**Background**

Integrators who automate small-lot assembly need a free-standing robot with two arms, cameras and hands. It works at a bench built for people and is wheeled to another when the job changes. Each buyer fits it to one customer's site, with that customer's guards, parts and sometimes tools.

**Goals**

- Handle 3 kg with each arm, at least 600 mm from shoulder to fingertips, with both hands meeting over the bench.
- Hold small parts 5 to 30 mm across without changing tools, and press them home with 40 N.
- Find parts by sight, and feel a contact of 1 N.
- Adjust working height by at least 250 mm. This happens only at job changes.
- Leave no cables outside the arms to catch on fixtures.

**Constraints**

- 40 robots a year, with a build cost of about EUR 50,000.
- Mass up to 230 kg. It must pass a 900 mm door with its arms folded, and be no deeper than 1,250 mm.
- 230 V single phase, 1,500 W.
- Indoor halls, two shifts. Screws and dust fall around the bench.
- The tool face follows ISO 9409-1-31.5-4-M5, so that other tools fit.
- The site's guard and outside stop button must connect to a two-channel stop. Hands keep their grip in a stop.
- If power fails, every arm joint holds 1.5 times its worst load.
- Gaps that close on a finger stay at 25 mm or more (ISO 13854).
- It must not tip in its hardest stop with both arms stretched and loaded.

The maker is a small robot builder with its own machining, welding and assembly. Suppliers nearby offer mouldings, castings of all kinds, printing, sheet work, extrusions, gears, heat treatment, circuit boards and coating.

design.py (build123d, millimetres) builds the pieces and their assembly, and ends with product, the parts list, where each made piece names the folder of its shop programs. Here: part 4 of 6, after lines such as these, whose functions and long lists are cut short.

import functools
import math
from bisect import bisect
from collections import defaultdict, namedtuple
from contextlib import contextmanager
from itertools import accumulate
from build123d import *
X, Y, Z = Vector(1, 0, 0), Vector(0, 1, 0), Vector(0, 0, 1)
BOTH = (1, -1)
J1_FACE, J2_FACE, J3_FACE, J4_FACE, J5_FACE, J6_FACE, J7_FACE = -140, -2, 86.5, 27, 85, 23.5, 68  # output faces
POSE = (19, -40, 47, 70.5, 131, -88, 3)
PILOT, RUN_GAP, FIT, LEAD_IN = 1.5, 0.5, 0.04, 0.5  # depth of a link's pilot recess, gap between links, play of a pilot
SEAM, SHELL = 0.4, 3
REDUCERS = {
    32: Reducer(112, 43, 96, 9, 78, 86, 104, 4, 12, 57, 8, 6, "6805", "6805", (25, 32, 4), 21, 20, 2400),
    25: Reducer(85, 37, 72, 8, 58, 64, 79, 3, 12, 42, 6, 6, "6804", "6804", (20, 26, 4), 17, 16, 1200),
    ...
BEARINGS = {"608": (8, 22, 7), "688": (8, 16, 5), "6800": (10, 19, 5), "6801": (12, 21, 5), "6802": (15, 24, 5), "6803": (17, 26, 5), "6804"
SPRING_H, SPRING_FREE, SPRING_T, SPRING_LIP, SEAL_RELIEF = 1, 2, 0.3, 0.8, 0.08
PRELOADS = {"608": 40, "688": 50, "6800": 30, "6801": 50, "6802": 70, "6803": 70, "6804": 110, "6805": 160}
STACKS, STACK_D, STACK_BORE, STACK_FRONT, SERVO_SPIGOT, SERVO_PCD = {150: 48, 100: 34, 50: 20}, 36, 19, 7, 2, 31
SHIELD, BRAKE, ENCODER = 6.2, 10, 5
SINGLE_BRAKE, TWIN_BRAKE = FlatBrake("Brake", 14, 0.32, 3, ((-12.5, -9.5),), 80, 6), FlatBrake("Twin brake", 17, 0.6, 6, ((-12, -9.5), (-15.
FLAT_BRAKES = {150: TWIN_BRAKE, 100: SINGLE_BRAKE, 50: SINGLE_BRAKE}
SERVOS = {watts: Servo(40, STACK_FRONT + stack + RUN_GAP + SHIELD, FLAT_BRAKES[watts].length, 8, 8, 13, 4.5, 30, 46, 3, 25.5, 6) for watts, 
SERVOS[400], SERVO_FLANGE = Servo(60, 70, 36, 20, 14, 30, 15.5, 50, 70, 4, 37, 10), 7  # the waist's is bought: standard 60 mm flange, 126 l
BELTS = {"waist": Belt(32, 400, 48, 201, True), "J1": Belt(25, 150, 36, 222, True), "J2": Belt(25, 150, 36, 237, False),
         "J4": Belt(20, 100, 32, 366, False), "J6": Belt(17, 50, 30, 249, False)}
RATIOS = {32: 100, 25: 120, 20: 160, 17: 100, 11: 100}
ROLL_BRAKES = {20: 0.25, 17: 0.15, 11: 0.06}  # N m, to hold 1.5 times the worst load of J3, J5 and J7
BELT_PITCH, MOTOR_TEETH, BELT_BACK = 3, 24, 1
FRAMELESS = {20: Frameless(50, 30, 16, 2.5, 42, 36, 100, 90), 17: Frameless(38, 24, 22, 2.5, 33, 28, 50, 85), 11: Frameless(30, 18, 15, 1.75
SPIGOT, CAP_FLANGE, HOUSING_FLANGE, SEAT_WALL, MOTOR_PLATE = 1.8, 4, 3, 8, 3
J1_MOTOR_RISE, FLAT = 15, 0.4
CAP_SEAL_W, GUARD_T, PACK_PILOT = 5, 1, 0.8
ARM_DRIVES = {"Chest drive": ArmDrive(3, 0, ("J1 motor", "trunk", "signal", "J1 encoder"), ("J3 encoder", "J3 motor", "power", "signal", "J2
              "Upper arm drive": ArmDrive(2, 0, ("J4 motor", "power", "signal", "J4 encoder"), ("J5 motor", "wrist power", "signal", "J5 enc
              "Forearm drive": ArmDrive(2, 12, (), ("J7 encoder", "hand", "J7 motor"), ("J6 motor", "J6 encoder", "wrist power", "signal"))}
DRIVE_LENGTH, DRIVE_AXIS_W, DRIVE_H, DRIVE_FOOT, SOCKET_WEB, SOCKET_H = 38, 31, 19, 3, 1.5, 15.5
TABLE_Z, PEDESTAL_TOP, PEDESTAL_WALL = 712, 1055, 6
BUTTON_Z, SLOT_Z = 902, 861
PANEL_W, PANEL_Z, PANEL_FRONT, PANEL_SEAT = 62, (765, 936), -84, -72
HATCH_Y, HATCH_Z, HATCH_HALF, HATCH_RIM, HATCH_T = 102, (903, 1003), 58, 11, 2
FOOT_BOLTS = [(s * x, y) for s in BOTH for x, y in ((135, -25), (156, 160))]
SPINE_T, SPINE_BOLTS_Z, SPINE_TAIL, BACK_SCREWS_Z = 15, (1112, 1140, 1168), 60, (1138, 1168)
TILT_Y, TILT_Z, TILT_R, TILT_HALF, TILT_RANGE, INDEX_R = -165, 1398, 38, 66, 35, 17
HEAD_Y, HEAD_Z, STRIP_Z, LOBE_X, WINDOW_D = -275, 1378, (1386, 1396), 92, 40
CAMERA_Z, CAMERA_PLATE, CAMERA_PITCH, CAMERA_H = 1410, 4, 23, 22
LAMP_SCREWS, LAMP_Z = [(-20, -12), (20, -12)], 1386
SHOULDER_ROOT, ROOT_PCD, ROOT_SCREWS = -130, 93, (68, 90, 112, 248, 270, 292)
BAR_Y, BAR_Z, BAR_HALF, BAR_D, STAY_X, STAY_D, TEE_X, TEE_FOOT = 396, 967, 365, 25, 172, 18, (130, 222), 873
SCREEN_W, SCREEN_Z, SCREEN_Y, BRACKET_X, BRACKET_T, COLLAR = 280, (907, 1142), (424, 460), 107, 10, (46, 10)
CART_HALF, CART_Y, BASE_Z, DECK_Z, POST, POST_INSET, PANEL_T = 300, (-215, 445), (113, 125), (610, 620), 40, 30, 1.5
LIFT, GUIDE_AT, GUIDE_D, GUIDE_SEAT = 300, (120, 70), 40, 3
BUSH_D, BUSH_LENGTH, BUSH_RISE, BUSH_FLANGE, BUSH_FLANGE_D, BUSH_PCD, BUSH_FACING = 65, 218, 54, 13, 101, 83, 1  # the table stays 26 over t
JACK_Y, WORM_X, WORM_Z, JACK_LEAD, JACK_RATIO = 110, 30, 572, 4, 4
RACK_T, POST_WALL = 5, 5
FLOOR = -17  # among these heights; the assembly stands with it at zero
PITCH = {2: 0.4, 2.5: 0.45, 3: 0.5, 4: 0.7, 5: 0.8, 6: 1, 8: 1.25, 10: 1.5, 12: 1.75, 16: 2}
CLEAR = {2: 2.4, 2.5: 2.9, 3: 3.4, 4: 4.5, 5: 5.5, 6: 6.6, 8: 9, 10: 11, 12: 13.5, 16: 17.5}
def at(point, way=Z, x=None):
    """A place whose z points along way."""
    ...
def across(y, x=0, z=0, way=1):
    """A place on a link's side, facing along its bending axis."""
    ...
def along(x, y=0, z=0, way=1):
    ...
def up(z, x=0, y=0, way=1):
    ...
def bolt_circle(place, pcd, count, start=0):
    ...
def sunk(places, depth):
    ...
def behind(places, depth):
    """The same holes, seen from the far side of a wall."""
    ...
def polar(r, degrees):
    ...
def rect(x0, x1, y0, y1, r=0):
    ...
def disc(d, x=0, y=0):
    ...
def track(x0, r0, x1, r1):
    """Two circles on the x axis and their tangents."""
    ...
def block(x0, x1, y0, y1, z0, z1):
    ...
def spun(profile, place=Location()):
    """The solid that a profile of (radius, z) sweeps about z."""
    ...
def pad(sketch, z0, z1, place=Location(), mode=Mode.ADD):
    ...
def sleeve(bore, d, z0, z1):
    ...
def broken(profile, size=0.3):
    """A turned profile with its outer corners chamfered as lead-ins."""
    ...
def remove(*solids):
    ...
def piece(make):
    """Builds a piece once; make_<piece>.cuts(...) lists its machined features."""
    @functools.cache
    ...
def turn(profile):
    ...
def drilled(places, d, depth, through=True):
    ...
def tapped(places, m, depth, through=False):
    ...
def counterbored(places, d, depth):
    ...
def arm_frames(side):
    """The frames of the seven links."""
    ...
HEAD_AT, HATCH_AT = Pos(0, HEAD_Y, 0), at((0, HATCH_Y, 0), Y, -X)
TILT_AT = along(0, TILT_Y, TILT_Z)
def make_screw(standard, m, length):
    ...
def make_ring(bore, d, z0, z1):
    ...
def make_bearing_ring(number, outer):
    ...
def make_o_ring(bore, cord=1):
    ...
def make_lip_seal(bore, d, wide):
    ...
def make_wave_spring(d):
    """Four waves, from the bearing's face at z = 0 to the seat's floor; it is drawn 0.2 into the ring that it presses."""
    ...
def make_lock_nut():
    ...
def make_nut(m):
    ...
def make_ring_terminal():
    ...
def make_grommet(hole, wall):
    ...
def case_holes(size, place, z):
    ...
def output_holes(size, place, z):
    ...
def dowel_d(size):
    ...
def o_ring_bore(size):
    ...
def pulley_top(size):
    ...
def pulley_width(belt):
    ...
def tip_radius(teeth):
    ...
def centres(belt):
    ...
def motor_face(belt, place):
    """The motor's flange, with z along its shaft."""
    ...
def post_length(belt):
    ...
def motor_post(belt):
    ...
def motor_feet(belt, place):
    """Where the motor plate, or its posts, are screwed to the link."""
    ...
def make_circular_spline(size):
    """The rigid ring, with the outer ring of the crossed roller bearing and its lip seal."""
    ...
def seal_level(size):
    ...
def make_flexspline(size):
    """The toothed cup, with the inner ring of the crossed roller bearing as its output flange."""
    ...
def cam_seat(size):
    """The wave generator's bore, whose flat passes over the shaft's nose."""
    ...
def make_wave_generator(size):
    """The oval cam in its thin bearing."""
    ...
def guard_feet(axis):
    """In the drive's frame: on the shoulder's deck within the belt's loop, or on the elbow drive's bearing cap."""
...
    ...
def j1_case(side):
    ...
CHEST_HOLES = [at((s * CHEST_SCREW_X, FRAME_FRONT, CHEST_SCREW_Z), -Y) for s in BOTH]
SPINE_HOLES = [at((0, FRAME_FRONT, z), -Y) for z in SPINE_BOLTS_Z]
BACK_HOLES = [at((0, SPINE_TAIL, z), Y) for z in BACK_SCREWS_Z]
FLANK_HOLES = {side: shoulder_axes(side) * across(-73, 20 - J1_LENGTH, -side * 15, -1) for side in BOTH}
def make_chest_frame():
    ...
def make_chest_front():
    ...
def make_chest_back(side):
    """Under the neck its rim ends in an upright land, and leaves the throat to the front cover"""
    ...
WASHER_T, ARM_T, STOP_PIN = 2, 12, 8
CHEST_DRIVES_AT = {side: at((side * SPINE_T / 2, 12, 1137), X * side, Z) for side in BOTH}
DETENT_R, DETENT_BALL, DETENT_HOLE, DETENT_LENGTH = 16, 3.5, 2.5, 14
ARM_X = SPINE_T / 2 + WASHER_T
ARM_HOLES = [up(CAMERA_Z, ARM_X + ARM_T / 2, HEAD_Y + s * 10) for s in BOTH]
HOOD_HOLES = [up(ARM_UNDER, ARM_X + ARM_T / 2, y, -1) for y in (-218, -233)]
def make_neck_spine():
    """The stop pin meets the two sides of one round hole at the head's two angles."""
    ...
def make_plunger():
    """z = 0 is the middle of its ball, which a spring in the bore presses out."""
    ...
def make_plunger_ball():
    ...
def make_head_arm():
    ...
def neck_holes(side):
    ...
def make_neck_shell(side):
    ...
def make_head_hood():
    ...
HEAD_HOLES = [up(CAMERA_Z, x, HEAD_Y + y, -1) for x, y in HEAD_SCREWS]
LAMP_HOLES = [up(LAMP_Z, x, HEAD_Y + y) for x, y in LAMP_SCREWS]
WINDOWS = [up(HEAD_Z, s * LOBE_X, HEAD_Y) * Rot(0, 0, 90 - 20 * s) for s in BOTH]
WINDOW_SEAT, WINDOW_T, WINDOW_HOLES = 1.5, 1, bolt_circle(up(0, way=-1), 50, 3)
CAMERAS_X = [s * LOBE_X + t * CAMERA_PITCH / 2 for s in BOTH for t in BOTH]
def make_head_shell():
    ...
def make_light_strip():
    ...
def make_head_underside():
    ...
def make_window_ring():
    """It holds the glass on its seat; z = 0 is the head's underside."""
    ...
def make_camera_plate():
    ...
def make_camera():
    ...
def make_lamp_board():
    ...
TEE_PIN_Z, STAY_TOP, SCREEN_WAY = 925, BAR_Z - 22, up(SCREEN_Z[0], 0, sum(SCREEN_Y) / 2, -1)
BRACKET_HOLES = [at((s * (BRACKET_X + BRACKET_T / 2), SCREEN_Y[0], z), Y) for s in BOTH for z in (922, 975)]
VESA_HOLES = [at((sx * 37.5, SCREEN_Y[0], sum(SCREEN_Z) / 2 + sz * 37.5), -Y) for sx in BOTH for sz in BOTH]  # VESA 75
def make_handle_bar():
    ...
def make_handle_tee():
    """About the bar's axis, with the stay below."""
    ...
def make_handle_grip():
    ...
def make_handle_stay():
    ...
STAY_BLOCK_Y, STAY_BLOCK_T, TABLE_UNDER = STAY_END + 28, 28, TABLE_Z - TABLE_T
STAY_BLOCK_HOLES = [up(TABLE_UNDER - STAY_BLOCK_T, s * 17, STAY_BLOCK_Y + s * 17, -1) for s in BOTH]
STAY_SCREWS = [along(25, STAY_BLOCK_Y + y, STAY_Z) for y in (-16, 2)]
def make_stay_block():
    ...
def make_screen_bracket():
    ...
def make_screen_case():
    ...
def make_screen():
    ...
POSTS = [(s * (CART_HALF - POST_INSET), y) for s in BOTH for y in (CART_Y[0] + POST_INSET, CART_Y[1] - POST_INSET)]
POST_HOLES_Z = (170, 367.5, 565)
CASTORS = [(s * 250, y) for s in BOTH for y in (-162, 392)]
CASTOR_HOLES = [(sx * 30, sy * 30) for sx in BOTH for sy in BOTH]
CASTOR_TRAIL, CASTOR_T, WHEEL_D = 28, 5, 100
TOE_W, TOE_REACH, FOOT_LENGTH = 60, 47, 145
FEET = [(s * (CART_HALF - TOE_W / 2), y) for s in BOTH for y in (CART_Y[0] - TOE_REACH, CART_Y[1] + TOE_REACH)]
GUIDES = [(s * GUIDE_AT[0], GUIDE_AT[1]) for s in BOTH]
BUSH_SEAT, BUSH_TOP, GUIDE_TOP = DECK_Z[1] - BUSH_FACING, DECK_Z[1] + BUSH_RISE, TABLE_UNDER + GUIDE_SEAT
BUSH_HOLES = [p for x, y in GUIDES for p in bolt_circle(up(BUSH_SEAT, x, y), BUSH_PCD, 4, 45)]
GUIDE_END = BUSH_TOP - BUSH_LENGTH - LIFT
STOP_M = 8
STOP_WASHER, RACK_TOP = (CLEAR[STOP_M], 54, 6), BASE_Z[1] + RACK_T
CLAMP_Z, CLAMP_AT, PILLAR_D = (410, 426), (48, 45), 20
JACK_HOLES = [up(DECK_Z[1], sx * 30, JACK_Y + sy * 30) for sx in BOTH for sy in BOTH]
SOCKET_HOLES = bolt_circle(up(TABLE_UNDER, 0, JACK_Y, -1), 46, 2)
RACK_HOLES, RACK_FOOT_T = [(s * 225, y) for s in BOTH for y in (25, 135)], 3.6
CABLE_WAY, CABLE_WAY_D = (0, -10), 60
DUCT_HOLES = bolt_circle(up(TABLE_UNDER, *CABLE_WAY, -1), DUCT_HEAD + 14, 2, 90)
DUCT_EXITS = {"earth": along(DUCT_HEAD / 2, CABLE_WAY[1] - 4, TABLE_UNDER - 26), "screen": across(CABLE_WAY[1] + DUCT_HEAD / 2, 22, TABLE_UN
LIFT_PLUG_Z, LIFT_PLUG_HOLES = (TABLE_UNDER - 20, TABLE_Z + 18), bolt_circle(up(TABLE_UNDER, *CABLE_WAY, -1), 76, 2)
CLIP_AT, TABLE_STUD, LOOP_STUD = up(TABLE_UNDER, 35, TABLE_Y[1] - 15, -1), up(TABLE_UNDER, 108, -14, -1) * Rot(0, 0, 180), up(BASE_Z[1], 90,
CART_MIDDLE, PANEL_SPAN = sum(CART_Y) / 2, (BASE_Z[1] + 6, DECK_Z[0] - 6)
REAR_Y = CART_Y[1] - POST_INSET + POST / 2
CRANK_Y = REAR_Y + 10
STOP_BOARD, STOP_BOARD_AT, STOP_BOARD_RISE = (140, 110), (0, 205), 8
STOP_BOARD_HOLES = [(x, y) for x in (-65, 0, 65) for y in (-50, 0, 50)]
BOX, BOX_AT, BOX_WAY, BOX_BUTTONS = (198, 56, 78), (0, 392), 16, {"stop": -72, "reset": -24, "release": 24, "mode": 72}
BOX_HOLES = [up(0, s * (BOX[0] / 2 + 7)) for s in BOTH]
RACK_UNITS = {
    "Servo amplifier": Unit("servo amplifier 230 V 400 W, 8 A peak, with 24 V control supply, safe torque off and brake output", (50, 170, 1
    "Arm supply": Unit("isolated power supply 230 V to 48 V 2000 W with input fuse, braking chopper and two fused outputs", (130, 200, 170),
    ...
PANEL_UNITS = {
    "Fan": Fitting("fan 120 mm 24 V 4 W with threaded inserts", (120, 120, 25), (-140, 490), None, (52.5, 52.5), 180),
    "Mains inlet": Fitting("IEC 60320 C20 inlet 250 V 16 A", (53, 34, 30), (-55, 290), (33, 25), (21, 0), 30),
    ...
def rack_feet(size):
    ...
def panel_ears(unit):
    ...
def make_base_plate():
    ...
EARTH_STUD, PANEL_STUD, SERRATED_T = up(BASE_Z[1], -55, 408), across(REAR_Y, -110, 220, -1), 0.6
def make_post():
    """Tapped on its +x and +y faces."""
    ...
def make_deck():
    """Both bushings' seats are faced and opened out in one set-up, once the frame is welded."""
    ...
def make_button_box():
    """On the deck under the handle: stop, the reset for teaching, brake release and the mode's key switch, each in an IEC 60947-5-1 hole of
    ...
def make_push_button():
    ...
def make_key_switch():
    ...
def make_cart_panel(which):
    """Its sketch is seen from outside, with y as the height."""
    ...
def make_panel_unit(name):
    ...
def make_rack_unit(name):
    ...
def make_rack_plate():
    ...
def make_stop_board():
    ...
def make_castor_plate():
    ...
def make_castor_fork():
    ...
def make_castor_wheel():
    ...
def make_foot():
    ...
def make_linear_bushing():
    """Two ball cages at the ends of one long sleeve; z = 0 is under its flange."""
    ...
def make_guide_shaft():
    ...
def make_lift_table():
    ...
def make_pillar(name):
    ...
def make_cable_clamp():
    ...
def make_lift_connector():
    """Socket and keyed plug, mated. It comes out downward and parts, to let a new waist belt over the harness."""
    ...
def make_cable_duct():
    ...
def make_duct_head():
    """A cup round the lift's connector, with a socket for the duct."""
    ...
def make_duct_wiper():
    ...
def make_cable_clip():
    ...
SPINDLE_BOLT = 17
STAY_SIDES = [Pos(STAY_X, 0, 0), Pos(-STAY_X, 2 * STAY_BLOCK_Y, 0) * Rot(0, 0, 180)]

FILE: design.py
@piece
def make_spindle_socket():
    """z = 0 is the table's underside, and z points down."""
    with BuildPart() as part:
        turn(broken([(7.5, 0), (30, 0), (30, 6), (16, 6), (16, 28), (7.5, 28)], 0.5))
        drilled(bolt_circle(up(6), 46, 2), CLEAR[6], 6)
        counterbored([across(16, 0, SPINDLE_BOLT)], 11, 1.5)
        drilled([across(14.5, 0, SPINDLE_BOLT)], CLEAR[6], 10)
        tapped([across(-16, 0, SPINDLE_BOLT, -1)], 6, 10, True)
    return part.part


@piece
def make_jack_housing():
    with BuildPart() as part:
        pad(rect(-40, 52, JACK_Y - 40, JACK_Y + 40, 6), WORM_Z - 37, DECK_Z[0])
        pad(disc(20.1, 0, JACK_Y), WORM_Z - 37, DECK_Z[0], mode=Mode.SUBTRACT)
        counterbored([across(JACK_Y + 40, WORM_X, WORM_Z)], 12.06, 72)
        pad(disc(24), -15.1, 15.1, across(JACK_Y, WORM_X, WORM_Z), Mode.SUBTRACT)
        pad(disc(38.1), -15.05, 15.05, up(WORM_Z, 0, JACK_Y), Mode.SUBTRACT)
        counterbored(sunk(JACK_HOLES, DECK_Z[1] - DECK_Z[0]), 8, 14)
    return part.part


@piece
def make_jack_worm():
    with BuildPart() as part:
        turn([(0, -31), (6, -31), (6, -15), (11.7, -15), (11.2, 0), (11.7, 15), (6, 15), (6, 65), (0, 65)])
        remove(block(5, 7, -6, 6, 45, 65))
    return part.part


@piece
def make_jack_nut():
    """The worm wheel, threaded for the spindle."""
    with BuildPart() as part:
        turn([(10, -15), (19, -15), (19, -5), (18.3, 0), (19, 5), (19, 15), (10, 15)])
    return part.part


@piece
def make_jack_spindle():
    with BuildPart() as part:
        turn([(0, WORM_Z - LIFT - 50), (10, WORM_Z - LIFT - 50), (10, TABLE_UNDER - 28), (7.48, TABLE_UNDER - 28), (7.48, TABLE_UNDER - 2), (0, TABLE_UNDER - 2)])
        drilled([across(8, 0, TABLE_UNDER - SPINDLE_BOLT)], CLEAR[6], 16)
    return part.part


CRANK_SHAFT, CRANK_SHAFT_D = (67, CRANK_Y + 18 - JACK_Y), 20
# The tips of the set screws: on the worm's flat, and in two sinkings in the crank shaft
CRANK_SCREWS = [along(5, 0, 55), along(7, 0, CRANK_SHAFT[0] + 11), along(7, 0, CRANK_SHAFT[1] - 9)]
COUPLING_HOLES = [along(20, 0, tip.position.Z) for tip in CRANK_SCREWS[:2]]


@piece
def make_slip_coupling():
    z = CRANK_SHAFT[0]
    with BuildPart() as part:
        turn([(6.02, 45), (20, 45), (20, z + 22), (10.02, z + 22), (10.02, z), (6.02, z)])
        counterbored(COUPLING_HOLES, 5, 15)
    return part.part


@piece
def make_crank_shaft():
    """z runs back from the jack's middle."""
    z0, z1 = CRANK_SHAFT
    with BuildPart() as part:
        turn(sleeve(0, CRANK_SHAFT_D, z0, z1))
        drilled(sunk(CRANK_SCREWS[1:], -3), 5.2, 3, False)
    return part.part


@piece
def make_crank():
    """z = 0 is the inner end of its hub."""
    with BuildPart() as part:
        pad(disc(34), 0, 18)
        pad(Rot(0, 0, 90) * track(0, 16, 100, 10), 8, 18)
        add(spun([(0, 18), (7, 18), (7, 28), (11, 70, 40), (9, 89, 5), (0, 89)], Pos(0, 100)))
        pad(disc(20.04), 0, 18, mode=Mode.SUBTRACT)
        counterbored([along(17, 0, 9)], 5, 10)
    return part.part


# ================================================================ Parts list, joints and order of assembly

PIECES, SOLIDS, PLACES, BODIES = {}, {}, defaultdict(list), {"cart": []}
JOINS, JOINTS, STOPS, COUPLES, FOLLOWERS, LOOPS, DRIVES, TOOLS, CABLES, SOCKETS, TUBES, STEPS = [], [], [], [], [], [], [], [], [], {}, {}, [[]]
# The castings are A356-T6: the foundry treats them before they are machined, which no step lists
CAST, ALU, SHEET, STEEL, C45, STAINLESS, NYLON = "aluminium A356", "aluminium 6061-T6", "aluminium 5052-H32", "mild steel S235", "steel C45", "stainless steel 304", "PA12"
HARD_STAINLESS = "stainless steel 420"
WHITE, BLUE, GOLD, GREY, BLACK = "#f1f3ee paint", "#14288c paint", "#a08a30 anodised", "grey paint", "black paint"


def way_of(place):
    return Plane(place).z_dir


def numbers(vector):
    return [round(v, 5) + 0 for v in Vector(vector)]


def over_floor(point):
    return Vector(point) - Z * FLOOR


def made(name, solid, material, finish, **more):
    PIECES[name], SOLIDS[name] = {"folder": name.lower().replace(" ", "_"), "material": material, "finish": finish, **more}, solid
    return name


def bought(name, solid, sold_as, finish=None, grams=None, **more):
    PIECES[name], SOLIDS[name] = {"bought": sold_as, **{k: v for k, v in (("finish", finish), ("grams", grams)) if v}, **more}, solid
    return name


def threads(places, m, depth, male=False, pitch=None):
    return [{"male": male, "d": m, "pitch": pitch or PITCH[m], "from": numbers(p.position), "to": numbers((p * Pos(0, 0, -depth)).position)} for p in places]


def lay(name, places, body):
    """Adds copies to the parts list, and gives their names."""
    copies = []
    for place in places if isinstance(places, list) else [places]:
        PLACES[name].append(Pos(0, 0, -FLOOR) * place)
        copies.append(f"{name}-{len(PLACES[name])}")
    BODIES.setdefault(body, []).extend(copies)
    return copies


def step(copies, way, travel, aside=None):
    STEPS[-1].append({"put": copies, **({"path": [numbers(way * travel), numbers(aside)]} if aside else {"from": numbers(way), "travel": travel})})


def put(name, places, body, way, travel=60):
    copies = lay(name, places, body)
    step(copies, way, travel)
    return copies if isinstance(places, list) else copies[0]


@contextmanager
def group(name, way, travel, aside=None):
    """What is built on the bench first, and goes in as one."""
    STEPS.append([])
    yield
    steps = STEPS.pop()
    STEPS[-1].append({"group": name, "steps": steps})
    step(["@" + name], way, travel, aside)


def screws(m, length, places, body, standard="ISO4762", on=Location(), above=0, travel=0, aside=None):
    """Cap screws are class 12.9; every screw in metal is set with thread locker."""
    kind = {"ISO4762": "Cap screw", "ISO7380": "Button screw", "ISO4026": "Set screw", "TAPPING": "Tapping screw"}[standard]
    size = f"{'' if standard == 'TAPPING' else 'M'}{m}x{length}"
    places = [on * p * Pos(0, 0, above) for p in places]
    copies = put(bought(f"{kind} {size}", make_screw(standard, m, length), f"{standard} {size}", "zinc steel"), places, body, way_of(places[0]), travel or length + 2)
    if aside:
        STEPS[-1][-1] = {"put": copies, "path": [numbers(way_of(places[0]) * (travel or length + 2)), numbers(aside)]}
    return copies


def set_screw(m, length, tip, body, on=Location()):
    screws(m, length, [tip], body, "ISO4026", on, length)


def earth_lug(place, body):
    put(bought("Earth lug", make_ring_terminal(), "ring terminal M5", "brass", 2), serrated_washer(place, body), body, way_of(place), 20)


def serrated_washer(place, body):
    """It bites through the paint. Gives the place on top of it."""
    put(bought("Serrated washer", make_ring(5.3, 10, 0, SERRATED_T), "serrated lock washer M5", "zinc steel", 0.3), place, body, way_of(place), 20)
    return place * up(SERRATED_T)


def dowel(d, length, place, body, way=None):
    return put(bought(f"Dowel {d}x{length}", make_ring(0, d, 0, length), f"ISO2338 {d}x{length}"), place, body, way or way_of(place), length + 2)


def grommet(hole, wall, place, body):
    put(bought(f"Grommet {hole}x{wall}", make_grommet(hole, wall), f"rubber grommet for a hole of {hole} in {wall} mm", "black rubber", round(hole * (wall + 3) / 100, 1), material="rubber"), place, body, way_of(place), 20)


def join(a, b, how="press"):
    """Glue between two metal pieces is retaining compound, which heat lets go."""
    JOINS.append([a, b, how])


def hinge(name, on, moves, place, **more):
    JOINTS.append({"name": name, "type": "hinge", "on": on, "moves": moves, "at": numbers(over_floor(place.position)), "axis": numbers(way_of(place)), **more})


def slide(name, on, moves, place, span, **more):
    hinge(name, on, moves, place, type="slide", range=span, **more)


def bearing(number, place, outer_body, inner_body, way, travel=40):
    rings = (lay(bought(f"Bearing {number} outer ring", make_bearing_ring(number, True), f"BEARING {number}"), place, outer_body)
             + lay(bought(f"Bearing {number} inner ring", make_bearing_ring(number, False), f"BEARING {number}"), place, inner_body))
    step(rings, way, travel)
    return rings


def wave_spring(number, place, body):
    """Before the bearing that stands on place; grease keeps it in the seat until then."""
    _, d, wide = BEARINGS[number]
    sold_as = f"bearing preload wave washer {d} mm, {SPRING_FREE} free, {PRELOADS[number]} N at {SPRING_H}"
    put(bought(f"Preload washer {d}", make_wave_spring(d), sold_as, "blackened steel", round(d / 70, 1), material="spring steel", flexible=True), place * up(wide), body, -way_of(place))


def lip_seal(sizes, place, body, seat, way):
    name = "x".join(map(str, sizes))
    join(put(bought(f"Shaft seal {name}", make_lip_seal(*sizes), f"radial shaft lip seal {name}, NBR", "black rubber", round(sizes[1] * sizes[2] / 40), material="rubber NBR"), place, body, way, 40), seat)


def fit_reducer(joint, size, case, out, carrier, driven, shaft, tube_end, belted=False):
    """The grease is shut in by the O-ring, the sealed bearing behind the wave generator, and a lip seal or plug in the output flange."""
    r, front = REDUCERS[size], way_of(case)
    sold_as = f"hollow strain wave reducer, size {size}, {RATIOS[size]}:1, with crossed roller bearing and lip seals"
    cam = put(bought(f"Wave generator {size}", make_wave_generator(size), sold_as, "steel", round(0.12 * r.grams)), case, f"{joint} input", front, 35)
    join(cam, shaft, "glue")
    put(bought(f"O-ring {o_ring_bore(size)}x1", make_o_ring(o_ring_bore(size)), f"ORING {o_ring_bore(size)}x1"), case * up(0.4 - r.length), carrier, front, 35)
    if belted:
        join(shaft, bearing(r.front_bearing, out * up(-r.length / 2), driven, f"{joint} input", front)[1])
    travel = 5 - tube_end if tube_end else 40
    with group(f"{joint} reducer", front, travel):
        step(lay(bought(f"Circular spline {size}", make_circular_spline(size), sold_as, "blackened steel", round(0.65 * r.grams)), case, carrier)
             + (cup := lay(bought(f"Flexspline {size}", make_flexspline(size), sold_as, "steel", round(0.23 * r.grams),
                                  threads=threads(output_holes(size, Pos(), 0), r.out_m, r.length / 2 - 0.5)), out, driven)), front, 40)
        if tube_end:
            lip_seal(r.seal, out * up(seal_level(size)), driven, cup[0], -front)
        else:
            join(put(bought("Sealing plug", make_ring(0, r.tube + 1, -3, 0), f"rubber sealing plug {r.tube} x 3, NBR", "black rubber", 0.3, material="rubber NBR"), out, driven, front, 10), cup[0])
        # Dowel and tube are pressed in on the bench, while a hollow anvil still reaches the output flange's back.
        join(dowel(dowel_d(size), 6, out * up(-3, r.out_pcd / 2), driven), cup[0])
        if tube_end:
            TUBES[driven] = put(made(f"Guide tube {size}x{-round(tube_end)}", make_guide_tube(size, tube_end), STAINLESS, "stainless steel"), out, driven, front, travel)
            join(TUBES[driven], cup[0])
        if belted:
            wave_spring(r.front_bearing, out * up(-r.length / 2), driven)
    hinge(f"{joint} input", carrier, f"{joint} input", case * up(-r.length))
    COUPLES.append({"follows": f"{joint} input", "drive": joint, "ratio": -RATIOS[size], "between": [cam, cup[0]], "unit": True})


def belt_shaft_end(belt):
    return pulley_top(belt.size) - pulley_width(belt)


def belt_tube_end(belt):
    return math.floor(belt_shaft_end(belt) - 0.5)


def pack_tube_end(size):
    return math.floor(pack_levels(size)[3] - 0.5)


def fit_pulley(teeth, bore, wide, flat, hub, body, way, flanged=False):
    """Its set screw lies under the teeth, and bears on the shaft's flat."""
    tip = tip_radius(teeth)
    wheel = put(bought(f"Pulley {teeth}T bore {bore}", make_pulley(teeth, bore, wide, flanged), f"{'flanged' if flanged else 'plain'} timing pulley S3M, {teeth} teeth, bore {bore}", "aluminium", round(teeth * wide / 22),
                       material=ALU, threads=threads([along(tip, 0, -wide / 2)], 3, tip - flat)), hub, body, way, 20)
    set_screw(3, max(long for long in (3, 4, 5, 6, 8) if flat + long < tip - 1.1), along(flat, 0, -wide / 2), body, hub)
    return wheel


def fit_belt_cartridge(joint, belt, case, out, carrier, driven):
    size, front = belt.size, way_of(case)
    r, large = REDUCERS[size], size >= 25
    with group(f"{joint} cartridge", front if large else -front, 110):
        cap = put(made(f"Bearing cap {size}", make_bearing_cap(size), ALU, "aluminium"), case * up(-r.length), carrier, front)
        bore, d, wide = BEARINGS[r.bearing]
        outer, inner = bearing(r.bearing, case * up(SPIGOT - r.length - (1 + large) * wide), carrier, f"{joint} input", front)
        if large:
            lip_seal((cam_seat(size), d, CAP_SEAL_W), case * up(SPIGOT - r.length - 1, way=-1), carrier, cap, front)
        shaft = put(made(f"Input shaft {size}", make_input_shaft(size, belt_shaft_end(belt)), C45, "steel"), case, f"{joint} input", front)
        join(outer, cap)
        join(shaft, inner)
        fit_reducer(joint, size, case, out, carrier, driven, shaft, belt_tube_end(belt) if size > 17 else None, True)
        wheel = fit_pulley(belt.teeth, bore, pulley_width(belt), bore / 2 - FLAT, case * up(pulley_top(size)), f"{joint} input", -front)
    heads = case_holes(size, case, -r.shoulder)
    screws(r.case_m, {32: 45, 25: 40, 20: 30, 17: 20}[size], heads if large else behind(heads, r.length + CAP_FLANGE - r.shoulder), carrier)
    return wheel


def lead_bush(place, body, shield):
    bush = bought("Lead bush", make_ring(2, CLEAR[2] - FIT, -SHIELD, 0), "insulating nylon bush for a hole of 2.4", "white plastic", 0.01, material="PA6")
    join(put(bush, place, body, way_of(place), 10), shield, "glue")


def phase_leads(body, place, start, end):
    """The windings' enamelled tails, 0.4 mm2."""
    for u, v in (polar(0.5, 120 * k) for k in range(3)):
        hop(0.8, POWER, body, place * up(start, u, v, -1), place * up(end, u, v))


def fit_cased_servo(watts, face, carrier, turning):
    sold_as, name = f"AC servo motor 200 V {watts} W with 24 V brake and absolute encoder", f"Servo {watts} W"
    motor = (lay(bought(f"{name} stator", make_servo_stator(watts), sold_as, BLACK, 930), face, carrier)
             + lay(bought(f"{name} rotor", make_servo_rotor(watts), sold_as, "steel", 310), face, turning))
    step(motor + lay(bought(f"{name} brake", make_servo_brake(watts), sold_as, "steel", 390), face, carrier)
         + lay(bought(f"{name} encoder", make_servo_encoder(watts), sold_as, "black plastic", 70), face, carrier), way_of(face), 20)
    return motor

def build_servo(watts, face, carrier, turning):
    s, stack, front, name = SERVOS[watts], STACKS[watts], way_of(face), f"Servo {watts} W"
    motor, seat, back = f"frameless servo motor {STACK_D} x {stack} mm, 48 V {watts} W", face * up(RUN_GAP - STACK_FRONT), face * up(SHIELD - s.stator)
    housing = put(made(f"Servo housing {watts}", make_servo_housing(watts), ALU, "aluminium"), face, carrier, front)
    wave_spring(SERVO_BEARINGS[0], seat, carrier)
    with group(f"{turning} rotor", -front, 80):
        shaft = put(made(f"Servo shaft {watts}", make_servo_shaft(watts), C45, "steel"), face, turning, front)
        rotor = put(bought(f"{name} rotor", make_ring(s.shaft + 2.06, STACK_BORE - 0.8, 2 - stack, -2), motor, "steel", round(1.2 * stack)), face * up(-STACK_FRONT), turning, -front, 80)
        join(shaft, bearing(SERVO_BEARINGS[0], seat, carrier, turning, front)[1])
    join(rotor, shaft, "glue")
    stator = put(bought(f"{name} stator", make_ring(STACK_BORE, STACK_D, -stack, 0), motor, "copper", round(4.5 * stack)), face * up(-STACK_FRONT), carrier, -front, 80)
    join(stator, housing, "glue")
    with group(f"{turning} shield", -front, 30):
        shield = put(made("Servo shield", make_servo_shield(), ALU, "aluminium"), back, carrier, front)
        outer, inner = bearing(SERVO_BEARINGS[1], back * up(-BEARINGS[SERVO_BEARINGS[1]][2]), carrier, turning, front)
        lead_bush(back * Pos(0, SERVO_PCD / 2), carrier, shield)
    join(outer, shield)
    join(shaft, inner)
    screws(s.m, 10, servo_shield_holes(-s.stator), carrier, on=face)
    b = FLAT_BRAKES[watts]
    brake, encoder = f"spring-applied {'twin-disc ' * (len(b.discs) > 1)}brake 39 x {b.length} mm, {b.torque} N m, 24 V {b.watts} W", "absolute ring encoder 36 mm, 19 bit, multi-turn"
    place, end = face * up(-s.stator), face * up(-s.stator - s.brake)
    discs = [place * up(z - b.discs[0][1]) for _, z in b.discs]
    step(lay(bought(f"{b.name} 39", make_flat_brake(b), brake, BLACK, b.grams), place, carrier)
         + lay(bought(f"{b.name} disc 39", make_flat_brake_disc(b), brake, "steel", b.disc_grams), discs, turning), -front, 25)
    ring = lay(bought("Encoder ring 36", make_ring(s.shaft - 0.01, SERVO_ROOM - 0.6, *CODE_RING), encoder, "steel", 4), end, turning)
    step(lay(bought("Encoder 36", make_kit_encoder(), encoder, BLACK, 10), end, carrier) + ring, -front, 25)
    join(ring[0], shaft)
    screws(2, {SINGLE_BRAKE: 20, TWIN_BRAKE: 25}[b], bolt_circle(end * up(-SERVO_EAR, way=-1), SERVO_PCD, 2), carrier)
    phase_leads(carrier, face * Pos(0, SERVO_PCD / 2), -STACK_FRONT - stack, -s.stator - s.brake)
    return [stator, rotor]


def fit_belt_motor(joint, belt, case, carrier, wheel):
    s, back, face, wide = SERVOS[belt.watts], -way_of(case), motor_face(belt, case), pulley_width(belt)
    top, rotor_body, holes = pulley_top(belt.size), f"{joint} motor", flange_holes(belt.watts, face * up(MOTOR_PLATE))
    feet = motor_feet(belt, case)
    if belt.on_posts:
        put(made(f"Motor post {post_length(belt)}", make_spacer(*motor_post(belt)), ALU, "aluminium"), feet, carrier, back, 20)
    with group(f"{joint} motor set", back, 20 if belt.on_posts else 100):
        motor = (build_servo if belt.watts in STACKS else fit_cased_servo)(belt.watts, face, carrier, rotor_body)
        put(made(f"Motor plate {s.side}", make_motor_plate(s.side), STEEL, "zinc steel"), face, carrier, way_of(face), 25)
        if belt.watts in STACKS:
            screws(s.m, 8, holes, carrier, "ISO7380")
        else:
            screws(s.m, 16, behind(holes, MOTOR_PLATE + SERVO_FLANGE), carrier)
            put(bought("Motor nut", make_nut(s.m), f"ISO4032 M{s.m}"), holes, carrier, way_of(face), 10)
        pinion = fit_pulley(MOTOR_TEETH, s.shaft, wide, s.shaft / 2 - FLAT, face * up(s.neck + wide), rotor_body, way_of(face), True)
        # The endless belt is hung round the flanged pulley first, and slides onto the plain one as the motor goes in; the plate's slots tension it.
        band = lay(bought(f"Belt {belt.length}", make_belt(belt), f"timing belt S3M {belt.length} x {s.belt}", "black rubber", round(belt.length * s.belt / 500), material="rubber"), case * up(top), carrier)
        STEPS[-1].append({"put": band, "in_place": "wound"})
    grip = MOTOR_PLATE + belt.on_posts * post_length(belt)
    screws(s.m, {3: 8, 17: 25, 32: 40}[grip], feet, carrier, above=grip)
    hinge(rotor_body, carrier, rotor_body, case * up(top, centres(belt)))
    COUPLES.append({"follows": rotor_body, "drive": f"{joint} input", "between": [pinion, wheel], "belt": band[0]})
    SOCKETS[joint] = [face * p for p in servo_sockets(belt.watts)]
    return motor


def fit_inline_drive(joint, size, case, out, carrier, driven):
    r, f, front, turning = REDUCERS[size], FRAMELESS[size], way_of(case), f"{joint} input"
    bore, (stator_z, shield_z, brake_z, end_z) = BEARINGS[r.bearing][0], pack_levels(size)
    motor, brake, encoder = f"frameless servo motor {f.d} mm, 48 V {f.watts} W", f"spring-applied brake {f.brake} mm, {ROLL_BRAKES[size]} N m, 24 V 3 W", f"absolute ring encoder {f.brake} mm, 19 bit, multi-turn"
    with group(f"{joint} cartridge", front, 90):
        housing = put(made(f"Motor housing {size}", make_motor_housing(size), ALU, "aluminium"), case, carrier, front)
        wave_spring(r.bearing, case * up(stator_z), carrier)
        with group(f"{joint} rotor", -front, 60):
            shaft = put(made(f"Rotor shaft {size}", make_rotor_shaft(size), C45, "steel"), case, turning, front)
            rotor = put(bought(f"Rotor {f.d}", make_ring(bore + 2.06, f.bore - 0.8, 2 - f.length, -2), motor, "steel", round(0.22 * f.grams)), case * up(stator_z), turning, -front)
            join(shaft, bearing(r.bearing, case * up(stator_z), carrier, turning, front)[1])
        join(rotor, shaft, "glue")
        stator = put(bought(f"Stator {f.d}", make_ring(f.bore, f.d, -f.length, 0), motor, "copper", round(0.78 * f.grams)), case * up(stator_z), carrier, -front)
        join(stator, housing, "glue")
        with group(f"{joint} end shield", -front, 30):
            shield = put(made(f"End shield {size}", make_end_shield(size), ALU, "aluminium"), case * up(shield_z), carrier, front)
            outer, second = bearing(r.bearing, case * up(shield_z - 5), carrier, turning, front)
            lead_bush(case * up(shield_z, 0, f.pcd / 2), carrier, shield)
        join(outer, shield)
        for hole in shield_screws(size):
            screws(2, SHIELD_SCREW, [hole], carrier, "ISO4026", case)
        join(shaft, second)
        for name, part, sold_as, solid, hub, z, grams in (("Brake", "disc", brake, make_brake(size), make_brake_disc(size), brake_z, 0.6 * f.grams),
                                                          ("Encoder", "ring", encoder, make_encoder(size), make_ring(bore - 0.01, f.pcd - 4.2, *CODE_RING), brake_z - BRAKE, 8)):
            fixed = lay(bought(f"{name} {f.brake}", solid, sold_as, BLACK, round(grams)), case * up(z), carrier)
            ring = lay(bought(f"{name} {part} {f.brake}", hub, sold_as, "steel", 5), case * up(z), turning)
            step(fixed + ring, -front, 25)
        join(ring[0], shaft)  # the code ring's hub is pushed on, and pulls off cold
        screws(2, 20, bolt_circle(case * up(end_z, way=-1), f.pcd, 2), carrier)
        fit_reducer(joint, size, case, out, carrier, driven, shaft, pack_tube_end(size))
    screws(r.case_m, {20: 30, 17: 20, 11: 16}[size], case_holes(size, case, -r.shoulder), carrier)
    SOCKETS[joint] = [case * up(brake_z - BRAKE) * p for p in pack_sockets(size)]
    phase_leads(carrier, case * Pos(0, f.pcd / 2), stator_z - f.length, end_z)
    return [stator, rotor]


def fit_arm_drive(name, place, body):
    axes = ARM_DRIVES[name].axes
    sold_as = f"servo drive of {axes} plug-in modules, 48 V, 10 A peak an axis, with safe torque off, brake outputs and fused loop-through"
    put(bought(name, make_arm_drive(name), sold_as, "aluminium", 38 * axes), place, body, way_of(place), 30)
    screws(2, 6, drive_holes(name, place), body, above=DRIVE_FOOT, travel=30)
    sold_as = f"split strain relief clamp with rubber inserts for {len(ARM_DRIVES[name].front)} leads"
    put(bought(name.replace("drive", "lead clamp"), make_lead_clamp(name), sold_as, "black plastic", 3 * axes), place, body, way_of(place), 30)
    screws(2, clamp_floor(name) + 3, clamp_holes(name, place), body, above=clamp_floor(name), travel=30)


def fit_lead_grip(k, frame, body, seat):
    place, hollow = frame * HOLLOWS[k].mouth, HOLLOWS[k]
    sold_as = f"slit rubber cable gland insert {hollow.bore:g} mm for {len(hollow.lanes)} leads"
    join(put(bought(f"Lead grip J{k}", make_lead_grip(k), sold_as, "black rubber", 1, material="rubber NBR"), place, body, way_of(place), 8), seat)


def fit_pulley_guard(axis, case, body):
    put(made(f"Pulley guard {axis}", make_pulley_guard(axis), NYLON, "white plastic"), case, body, -way_of(case), 25)
    screws(2, 6, guard_feet(axis), body, on=case, above=3, travel=20)


def bolt_output(axis, size, out, driven, travel=0):
    length = {"waist": 20, "J1": 20, "J2": 20, "J3": 16, "J4": 16, "J5": 12, "J6": 10, "J7": 10}[axis]
    screws(REDUCERS[size].out_m, length, output_holes(size, out, OUTPUT_WALL[axis]), driven, travel=travel)


# Range each way, degrees a second, rated and peak N m
# Rated is the lesser of the flat reducer's permissible average torque (sizes 32 to 11: 150, 75, 34, 27, 3.7 N m) and the motor's rated torque
# (waist to J7: 1.27, 0.48, 0.48, 0.30, 0.32, 0.2, 0.16, 0.075 N m) through belt and reducer at 70%. Peak is the reducer's repeated peak.
# Each range is the axis's own: the controller shuts out the poses in which the arm meets the head, the body or itself
AXES = {"waist": (150, 90, 150, 233), "J1": (180, 120, 60, 110), "J2": (100, 120, 60, 110), "J3": (170, 150, 33, 57), "J4": (140, 150, 34, 57),
        "J5": (170, 200, 14, 37), "J6": (120, 200, 14, 37), "J7": (180, 300, 3.7, 9)}


def drive(joint, axis, on, moves, place, motor, angle=0):
    span, speed, rated, peak = AXES[axis]
    hinge(joint, on, moves, place, range=[-span - angle, span - angle])
    DRIVES.append({"joint": joint, "by": motor, "rated": rated, "peak": peak, "speed": speed, "brake": True})


def fit_button(face, body, use="stop"):
    kind, solid, finish, sold_as = {"stop": ("Stop", make_stop_button(), "#b0141e plastic", "emergency stop button 40 mm, two break contacts, 24 V 3 A"),
                                    "mode": ("Key", make_key_switch(), "chrome", "key selector switch 22 mm, two positions, one make and one break contact, 24 V 3 A"),
                                    }.get(use, ("Push", make_push_button(), "blue plastic", "shrouded push button 22 mm, one make contact, 24 V 3 A"))
    put(bought(f"{kind} button", solid, sold_as, finish, 30, threads=threads([up(-1)], 22, 15, True, 1)), face, body, way_of(face))
    put(bought(f"{kind} contacts", make_stop_contacts(), sold_as, "black plastic", 30, threads=threads([up(-4)], 22, 12, False, 1)), face, body, -way_of(face))


def build_cart():
    base = put(made("Base plate", make_base_plate(), STEEL, WHITE), Pos(), "cart", Z)
    posts = put(made("Post", make_post(), STEEL, WHITE), [Pos(x, y) * Rot(0, 0, a) for (x, y), a in zip(POSTS, (270, 0, 180, 90))], "cart", Z)
    deck = put(made("Deck", make_deck(), STEEL, WHITE), Pos(), "cart", Z)
    for post in posts:  # MAG fillet welds
        join(post, base, "weld")
        join(post, deck, "weld")
    for k, (x, y) in enumerate(CASTORS, 1):
        sold_as, axle = "swivel castor 100 mm, 150 kg", along(x, y + CASTOR_TRAIL, FLOOR + WHEEL_D / 2)
        step(lay(bought("Castor plate", make_castor_plate(), sold_as, "zinc steel", 330), Pos(x, y), "cart")
             + lay(bought("Castor fork", make_castor_fork(), sold_as, "zinc steel", 260), Pos(x, y), f"castor {k}")
             + lay(bought("Castor wheel", make_castor_wheel(), sold_as, "grey plastic", 170), axle, f"wheel {k}"), -Z, 30)
        screws(8, 16, [up(BASE_Z[0] - CASTOR_T, x + u, y + v, -1) for u, v in CASTOR_HOLES], "cart")
        hinge(f"castor {k}", "cart", f"castor {k}", up(BASE_Z[0] - 16, x, y), holds_by="hand")  # it swivels freely as the cart is pushed; at work the feet hold the cart
        hinge(f"wheel {k}", f"castor {k}", f"wheel {k}", axle)
    put(bought("Foot nut", make_nut(16), "ISO4032 M16"), [up(BASE_Z[0], *p, -1) for p in FEET], "cart", -Z)
    put(bought("Levelling foot", make_foot(), "levelling foot M16 with non-slip pad", "zinc steel", 380, threads=threads([up(FOOT_LENGTH)], 16, FOOT_LENGTH - 32, True)), [up(FLOOR, *p) for p in FEET], "cart", -Z)
    # Both arms stopping at full reach put 185 N m on each bushing. Their screws are tightened once the shafts run in them.
    sold_as = "flanged linear ball bushing 40 mm, triple length, static moment 500 N m"
    bushings = put(bought("Linear bushing", make_linear_bushing(), sold_as, "steel", 3200), [up(BUSH_SEAT, *p) for p in GUIDES], "cart", Z, 170)
    screws(8, 16, BUSH_HOLES, "cart", above=BUSH_FLANGE - 8.2)
    put(bought("Duct wiper", make_duct_wiper(), f"rubber wiper grommet for a tube of {CABLE_WAY_D}", "black rubber", 9, material="rubber NBR"), up(DECK_Z[1], *CABLE_WAY), "cart", Z, 20)
    box = up(DECK_Z[1], *BOX_AT)
    grommet(BOX_WAY, DECK_Z[1] - DECK_Z[0], box, "cart")
    with group("button box", Z, 30):
        put(made("Button box", make_button_box(), NYLON, "yellow paint"), box, "cart", Z)
        for name, x in BOX_BUTTONS.items():
            fit_button(box * up(BOX[2], x), "cart", name)
    screws(4, 12, BOX_HOLES, "cart", on=box, above=4)

    jack, worm_at = "screw jack 5 kN: worm gearbox 4:1 with self-locking lead screw Tr20x4", across(JACK_Y, WORM_X, WORM_Z)
    housing = lay(bought("Jack housing", make_jack_housing(), jack, GREY, 2200, threads=threads(sunk(JACK_HOLES, DECK_Z[1] - DECK_Z[0]), 8, 14)), Pos(), "cart")
    worm = lay(bought("Jack worm", make_jack_worm(), jack, "steel", 150), worm_at, "crank")
    nut = lay(bought("Jack nut", make_jack_nut(), jack, "brass", 200, threads=threads([up(15)], 20, 30, pitch=JACK_LEAD)), up(WORM_Z, 0, JACK_Y), "jack nut")
    spindle = lay(bought("Jack spindle", make_jack_spindle(), jack, "steel", 1000, threads=threads([up(WORM_Z + 50)], 20, LIFT + 100, True, JACK_LEAD)), Pos(0, JACK_Y), "lift")
    STEPS[-1].append({"put": housing + worm + nut + spindle, "path": [[0, 0, -92], [0, 400, 0]]})
    screws(8, 20, JACK_HOLES, "cart")
    # Lifting takes 0.6 N m; at either stop the coupling slips with 3 kN in the spindle.
    put(bought("Slip coupling", make_slip_coupling(), "torque limiting coupling 2 N m, bores 12 and 20", "aluminium", 160, threads=threads(COUPLING_HOLES, 5, 15)), worm_at, "crank", Y)
    put(made("Crank shaft", make_crank_shaft(), C45, "zinc steel"), worm_at, "crank", Y, 300)
    screws(5, 10, CRANK_SCREWS[:2], "crank", "ISO4026", worm_at, 10)
    put(made("Clamp pillar", make_pillar("Clamp pillar"), ALU, "aluminium"), up(CLAMP_Z[1], *CLAMP_AT), "cart", -Y, 300)
    screws(6, 20, [up(DECK_Z[1], *CLAMP_AT)], "cart")
    put(bought("Cable clamp", make_cable_clamp(), "split strain relief clamp with rubber inserts", "black plastic", 60), Pos(), "cart", -Y, 300)
    screws(6, 25, [up(CLAMP_Z[0], *CLAMP_AT, -1)], "cart")

    top = BASE_Z[1] + RACK_T
    with group("rack", Y, 620):
        put(made("Rack plate", make_rack_plate(), SHEET, "aluminium"), Pos(), "cart", Z)
        feet = [up(top, STOP_BOARD_AT[0] + u, STOP_BOARD_AT[1] + v) for u, v in STOP_BOARD_HOLES]
        put(bought("Board spacer", make_ring(3.2, 6, 0, STOP_BOARD_RISE), "brass spacer 3.2 x 6 x 8", "brass", 1), feet, "cart", Z)
        put(made("Stop board", make_stop_board(), "FR4", "green"), up(top + STOP_BOARD_RISE, *STOP_BOARD_AT), "cart", Z)
        screws(3, 14, feet, "cart", above=STOP_BOARD_RISE + BOARD_T)
        for name, unit in RACK_UNITS.items():
            put(bought(name, make_rack_unit(name), unit.sold_as, GREY, unit.grams), [up(top, *p) for p in unit.places], "cart", Z, 260)
            screws(4, 8, [up(top + RACK_FOOT_T, x + u, y + v) for x, y in unit.places for u, v in rack_feet(unit.size)], "cart")
    screws(6, 16, [up(top, *p) for p in RACK_HOLES], "cart")
    for stud in (EARTH_STUD, LOOP_STUD):
        earth_lug(stud, "cart")
        screws(5, 10, [stud], "cart", above=SERRATED_T + 1)
    hinge("crank", "cart", "crank", worm_at, holds_by=worm + housing)
    slide("lift", "cart", "lift", up(BUSH_TOP, 0, GUIDE_AT[1]), [0, LIFT], holds_by=spindle + housing)
    hinge("jack nut", "cart", "jack nut", up(WORM_Z, 0, JACK_Y))
    COUPLES.extend([{"follows": "jack nut", "drive": "lift", "ratio": -360 / JACK_LEAD, "between": nut + spindle},
                    {"follows": "crank", "drive": "jack nut", "ratio": JACK_RATIO, "between": worm + nut, "unit": True}])
    return bushings


def close_cart():
    def wall(x, y, way):
        return at((x, y, 0), way, Z.cross(way))

    out, pitch = CART_HALF - POST_INSET + POST / 2, (CART_Y[1] - CART_Y[0]) / 2 - POST_INSET
    rear, front = wall(0, REAR_Y, Y), wall(0, 2 * CART_MIDDLE - REAR_Y, -Y)
    with group("rear panel", Y, 80):
        put(made("Rear panel", make_cart_panel("rear"), "steel DC01", WHITE), rear, "cart", Y)
        for name, unit in PANEL_UNITS.items():
            (x, z), ears = unit.place, [up(0, *p) for p in panel_ears(unit)]
            put(bought(name, make_panel_unit(name), unit.sold_as, "black plastic", unit.grams, threads=threads(ears, 3, 9)), rear * Pos(-x, z), "cart", -Y)
            screws(3, 8, ears, "cart", "ISO7380", rear * Pos(-x, z), PANEL_T)
        screws(5, 10, behind([PANEL_STUD], PANEL_T), "cart", "ISO7380")
        earth_lug(PANEL_STUD, "cart")
        put(bought("Earth nut", make_nut(5), "ISO4032 M5"), PANEL_STUD * up(SERRATED_T + 1), "cart", -Y)
    put(made("Front panel", make_cart_panel("front"), "steel DC01", WHITE), front, "cart", -Y)
    sides = [wall(s * out, CART_MIDDLE, X * s) for s in BOTH]
    for side in sides:
        put(made("Side panel", make_cart_panel("side"), "steel DC01", WHITE), side, "cart", way_of(side))
    for place, half in zip([rear, front, *sides], [CART_HALF - POST_INSET] * 2 + [pitch] * 2):
        earthing, *others = [place * up(PANEL_T, s * half, z) for s in BOTH for z in POST_HOLES_Z]
        screws(5, 8, [serrated_washer(earthing, "cart"), *others], "cart", "ISO7380")
    hub = across(CRANK_Y, WORM_X, WORM_Z)
    put(bought("Crank", make_crank(), "hand crank 100 mm with revolving handle, bore 20", BLACK, 380, threads=threads([along(17, 0, 9)], 5, 10)), hub, "crank", Y)
    set_screw(5, 10, CRANK_SCREWS[2], "crank", across(JACK_Y, WORM_X, WORM_Z))


def build_lift(bushings):
    with group("pedestal", Z, 560):
        pedestal = put(made("Pedestal", make_pedestal(), CAST, WHITE), Pos(), "lift", Z)
        wheel = fit_belt_cartridge("waist", BELTS["waist"], WAIST_CASE, WAIST_OUT, "lift", "chest")
        drive("waist", "waist", "lift", "chest", WAIST_OUT, fit_belt_motor("waist", BELTS["waist"], WAIST_CASE, "lift", wheel))
        put(made("Waist hatch", make_waist_hatch(), SHEET, WHITE), HATCH_AT, "lift", Y)
        screws(4, 8, [Pos(*p) for p in HATCH_SCREWS], "lift", "ISO7380", HATCH_AT, HATCH_T)
        with group("button panel", -Y, 60):
            put(made("Button panel", make_button_panel(), NYLON, WHITE), Pos(), "lift", -Y)
            fit_button(at((0, PANEL_FRONT, BUTTON_Z), -Y), "lift")
        put(made("Slot insert", make_slot_insert(), NYLON, "black plastic"), at((0, PANEL_SEAT - 2, SLOT_Z), -Y), "lift", -Y)
        screws(3, 10, PANEL_HOLES, "lift", "ISO7380", above=5)
        for stud in put(made("Docking stud", make_docking_stud(), NYLON, "grey plastic"), STUDS, "lift", -Y):
            join(stud, pedestal, "glue")
        with group("lift table", -Z, 40):
            put(made("Lift table", make_lift_table(), STEEL, WHITE), Pos(), "lift", Z)
            put(bought("Lift connector", make_lift_connector(), "keyed modular bulkhead plug and socket with cable grips, separate inserts for 250 V 10 A, 48 V 25 A and signals", "black plastic", 220), Pos(), "lift", -Z)
            screws(4, 12, LIFT_PLUG_HOLES, "lift", above=4)
            with group("cable duct", -Z, 40):
                cup = put(made("Duct head", make_duct_head(), NYLON, "white plastic"), Pos(), "lift", Z)
                join(put(made("Cable duct", make_cable_duct(), "aluminium 6063-T6", "aluminium"), Pos(*CABLE_WAY), "lift", -Z, 20), cup, "glue")
                for hole in DUCT_EXITS.values():
                    grommet(10, SHELL, hole, "lift")
            screws(4, 12, DUCT_HOLES, "lift", above=4)
            put(bought("Cable clip", make_cable_clip(), "nylon P-clip for a 4 mm cable", "black plastic", 1), CLIP_AT, "lift", -Z)
            screws(4, 8, [CLIP_AT], "lift", above=2)
            earth_lug(TABLE_STUD, "lift")
            screws(5, 10, [TABLE_STUD], "lift", above=SERRATED_T + 1)
            put(made("Guide shaft", make_guide_shaft(), "hardened shaft steel", "steel"), [Pos(*p) for p in GUIDES], "lift", -Z)
            screws(16, 35, [up(TABLE_Z, *p) for p in GUIDES], "lift")
            put(made("Spindle socket", make_spindle_socket(), C45, "zinc steel"), up(TABLE_UNDER, 0, JACK_Y, -1) * Rot(0, 0, 180), "lift", -Z)
            screws(6, 16, SOCKET_HOLES, "lift", above=6)
            put(made("Stay block", make_stay_block(), ALU, "aluminium"), STAY_SIDES, "lift", -Z)
            screws(6, 35, [side * p for side in STAY_SIDES for p in STAY_BLOCK_HOLES], "lift")
        screws(10, 25, [up(TABLE_UNDER, x, y, -1) for x, y in FOOT_BOLTS], "lift")
    screws(6, 30, [up(TABLE_UNDER, 0, JACK_Y, -1) * Rot(0, 0, 180) * across(14.5, 0, SPINDLE_BOLT)], "lift")
    for (name, side), (x, y) in zip(ARMS.items(), GUIDES):
        end = up(GUIDE_END, x, y, -1)
        with group(f"{name} lift stop", -Z, 11, X * side * 260):
            washer = put(made("Stop washer", make_spacer(*STOP_WASHER), STEEL, "zinc steel"), end, "lift", -Z)
            head, = screws(STOP_M, 16, [end], "lift", above=STOP_WASHER[2])
    pillars = [put(made("Stop pillar", make_pillar("Stop pillar"), ALU, "aluminium"), up(RACK_TOP, *p), "cart", X * s, 260) for p, s in zip(GUIDES, BOTH)]
    screws(6, 25, [up(BASE_Z[0], *p, -1) for p in GUIDES], "cart")
    STOPS.extend([{"joint": "lift", "at": 0, "between": [head, pillars[-1]]}, {"joint": "lift", "at": LIFT, "between": [washer, bushings[-1]]}])

def build_handle():
    with group("handle", Y, 80):
        bar = put(made("Handle bar", make_handle_bar(), STAINLESS, "stainless steel"), along(0, BAR_Y, BAR_Z), "lift", Z)
        for s in BOTH:
            x = s * (BRACKET_X + BRACKET_T / 2)
            collar = made("Bar collar", make_spacer(BAR_D + 0.4, *COLLAR), NYLON, BLUE)
            join(put(collar, along(s * BRACKET_X, BAR_Y, BAR_Z, -s), "lift", X * s, 280), bar, "glue")
            put(made("Screen bracket", make_screen_bracket(), ALU, "aluminium"), Pos(x, 0, 0), "lift", X * s, 270)
            join(put(collar, along(s * (BRACKET_X + BRACKET_T), BAR_Y, BAR_Z, s), "lift", X * s, 260), bar, "glue")
            screws(5, 10, [up(BAR_Z + BAR_D / 2 + 10, x, BAR_Y)], "lift", "ISO4026")
        put(made("Screen case", make_screen_case(), NYLON, BLUE), Pos(), "lift", Y)
        screws(4, 10, BRACKET_HOLES, "lift", "ISO7380", above=SHELL)
        grommet(10, SHELL, SCREEN_WAY, "lift")
        put(bought("Screen", make_screen(), "open-frame touch screen 12 inch, 24 V 12 W", "black plastic", 1300, threads=threads(sunk(VESA_HOLES, SHELL + 3), 4, 8)), Pos(), "lift", Y)
        screws(4, 12, VESA_HOLES, "lift", "ISO7380")
        for s in BOTH:
            tee = put(made("Handle tee", make_handle_tee(), NYLON, BLUE), Pos(0, BAR_Y, BAR_Z) * Rot(0, 0, 90 - 90 * s) * Pos(STAY_X, 0, 0), "lift", X * s, 240)
            join(tee, bar, "glue")
            join(put(made("Handle grip", make_handle_grip(), NYLON, BLUE), along(s * TEE_X[1], BAR_Y, BAR_Z, s), "lift", X * s, 150), bar, "glue")
            stay = put(made("Handle stay", make_handle_stay(), "structural steel S355", "chrome"), Pos(s * STAY_X, 0, 0), "lift", -Z, 90)
            join(dowel(4, 40, along(s * (STAY_X - 20), BAR_Y, TEE_PIN_Z, s), "lift"), stay)
            join(tee, stay, "glue")
    for side in STAY_SIDES:
        screws(6, 16, STAY_SCREWS, "lift", "ISO4026", side)


def build_chest():
    put(made("Chest frame", make_chest_frame(), CAST, "aluminium"), Pos(), "chest", Z)
    bolt_output("waist", 32, WAIST_OUT, "chest")
    for arm, side in ARMS.items():
        joint, body, out = f"{arm} J1", f"{arm} shoulder", arm_frames(side)[0] * J1_OUT
        wheel = fit_belt_cartridge(joint, BELTS["J1"], j1_case(side), out, "chest", body)
        drive(joint, "J1", "chest", body, out, fit_belt_motor(joint, BELTS["J1"], j1_case(side), "chest", wheel), -side * POSE[0])
        with group(f"{arm} shoulder flange", way_of(out), 60):
            flange = put(made("Shoulder flange", make_shoulder_flange(), ALU, WHITE), out, body, way_of(out))
            for hole in bolt_circle(out * up(SHOULDER_ROOT - J1_FACE - 6), ROOT_DOWEL_PCD, 2):
                join(dowel(4, 12, hole, body), flange)
        bolt_output("J1", 25, out, body)
        fit_lead_grip(1, arm_frames(side)[0], body, TUBES[body])
    with group("neck", Z, 120):
        spine = put(made("Neck spine", make_neck_spine(), ALU, "aluminium"), Pos(), "chest", Z)
        for place in CHEST_DRIVES_AT.values():
            fit_arm_drive("Chest drive", place, "chest")
        washer = bought("Friction washer", make_ring(10.5, 20, 0, WASHER_T), "NYLON M10")
        friction = put(washer, TILT_AT * up(SPINE_T / 2), "head", X)
        put(washer, TILT_AT * up(-ARM_X), "head", -X)
        screws(10, 45, [TILT_AT * up(-ARM_X, way=-1)], "head")
        arm = put(made("Head arm", make_head_arm(), ALU, "aluminium"), Pos(), "head", X)
        pin = dowel(STOP_PIN, 28, TILT_AT * up(ARM_X + ARM_T - 28, -INDEX_R), "head")
        join(pin, arm)
        put(bought("Wave washer", make_ring(10.5, 20, 0, 0.5), "DIN137 M10"), TILT_AT * up(ARM_X + ARM_T), "head", X)
        # The nut is set until the head takes 3 N m to move, four times its weight's moment.
        put(bought("Lock nut", make_lock_nut(), "ISO7040 M10"), TILT_AT * up(ARM_X + ARM_T + 0.5), "head", X)
        # The head is set by hand, with the robot stopped, and clicks in at either stop. The cameras check its angle on the hands at each start.
        sold_as, seated = "ball spring plunger M6, 30 N", TILT_AT * up((SPINE_T + math.sqrt(DETENT_BALL ** 2 - DETENT_HOLE ** 2)) / 2, DETENT_R)
        ball = lay(bought("Plunger ball", make_plunger_ball(), sold_as, "steel", 0.2), seated, "head detent")
        step(lay(bought("Plunger", make_plunger(), sold_as, "blackened steel", 2, threads=threads([up(DETENT_LENGTH - 0.75)], 6, DETENT_LENGTH, True)), seated, "head") + ball, X, 20)
    slide("head detent", "head", "head detent", seated, [0, 1])
    FOLLOWERS.append({"joint": "head detent", "between": [ball[0], spine], "toward": -1})
    screws(6, 25, SPINE_HOLES, "chest")
    hinge("head tilt", "chest", "head", along(0, TILT_Y, TILT_Z, -1), range=[0, TILT_RANGE], holds_by=[friction, spine])
    STOPS.extend({"joint": "head tilt", "at": angle, "between": [pin, spine]} for angle in (0, TILT_RANGE))
    put(made("Chest front", make_chest_front(), NYLON, WHITE), Pos(), "chest", -Y, 80)
    screws(4, 12, CHEST_HOLES, "chest", above=4)
    for name, side in ARMS.items():
        STEPS[-1].append({"put": lay(made(f"Chest back {name}", make_chest_back(side), NYLON, WHITE), Pos(), "chest"), "path": [[side * 28, 28, 0], [0, 20, 0], [0, 0, 0.5], [0, 120, 0]]})
        screws(4, 12, [FLANK_HOLES[side]], "chest", above=4)
    screws(4, 12, BACK_HOLES, "chest", above=4)


def build_head():
    put(made("Head hood", make_head_hood(), NYLON, WHITE), Pos(), "head", -Y, 120)
    screws(3, 10, HOOD_HOLES, "head", above=4)
    with group("cameras", Z, 60):
        put(made("Camera plate", make_camera_plate(), ALU, "aluminium"), up(CAMERA_Z, 0, HEAD_Y), "head", Z)
        feet = [up(0, 0, s * 13.5, -1) for s in BOTH]
        places = [up(CAMERA_Z + CAMERA_PLATE, x, HEAD_Y) for x in CAMERAS_X]
        put(bought("Camera", make_camera(), "colour camera with M12 lens, 5 V 1.5 W", BLACK, 40, threads=threads(feet, 3, 6)), places, "head", Z)
        screws(3, 8, [p * foot for p in places for foot in feet], "head", above=CAMERA_PLATE)
    screws(4, 12, ARM_HOLES, "head", above=CAMERA_PLATE)
    put(made("Head shell", make_head_shell(), NYLON, WHITE), Pos(), "head", Z)
    with group("head underside", -Z, 50):
        tray = put(made("Head underside", make_head_underside(), NYLON, WHITE), Pos(), "head", Z)
        put(bought("Window", make_ring(0, WINDOW_D, 0, WINDOW_T), "glass window 40 x 1", "clear", 3, material="glass"), sunk(WINDOWS, -WINDOW_SEAT), "head", Z)
        put(made("Window ring", make_window_ring(), NYLON, "white plastic"), WINDOWS, "head", Z)
        screws(2.9, 8, [window * p for window in WINDOWS for p in WINDOW_HOLES], "head", "TAPPING")
        join(put(made("Light strip", make_light_strip(), "acrylic", "#9cf03c plastic"), Pos(), "head", Z), tray, "glue")
        put(made("Lamp board", make_lamp_board(), "FR4", "green"), up(LAMP_Z, 0, HEAD_Y), "head", Z)
        screws(2.9, 8, LAMP_HOLES, "head", "TAPPING", above=BOARD_T)
    screws(2.9, 16, HEAD_HOLES, "head", "TAPPING", above=4)
    for name, side in ARMS.items():
        put(made(f"Neck shell {name}", make_neck_shell(side), NYLON, WHITE), Pos(), "chest", X * side, 80)
        screws(3, 10, neck_holes(side), "chest", above=4)
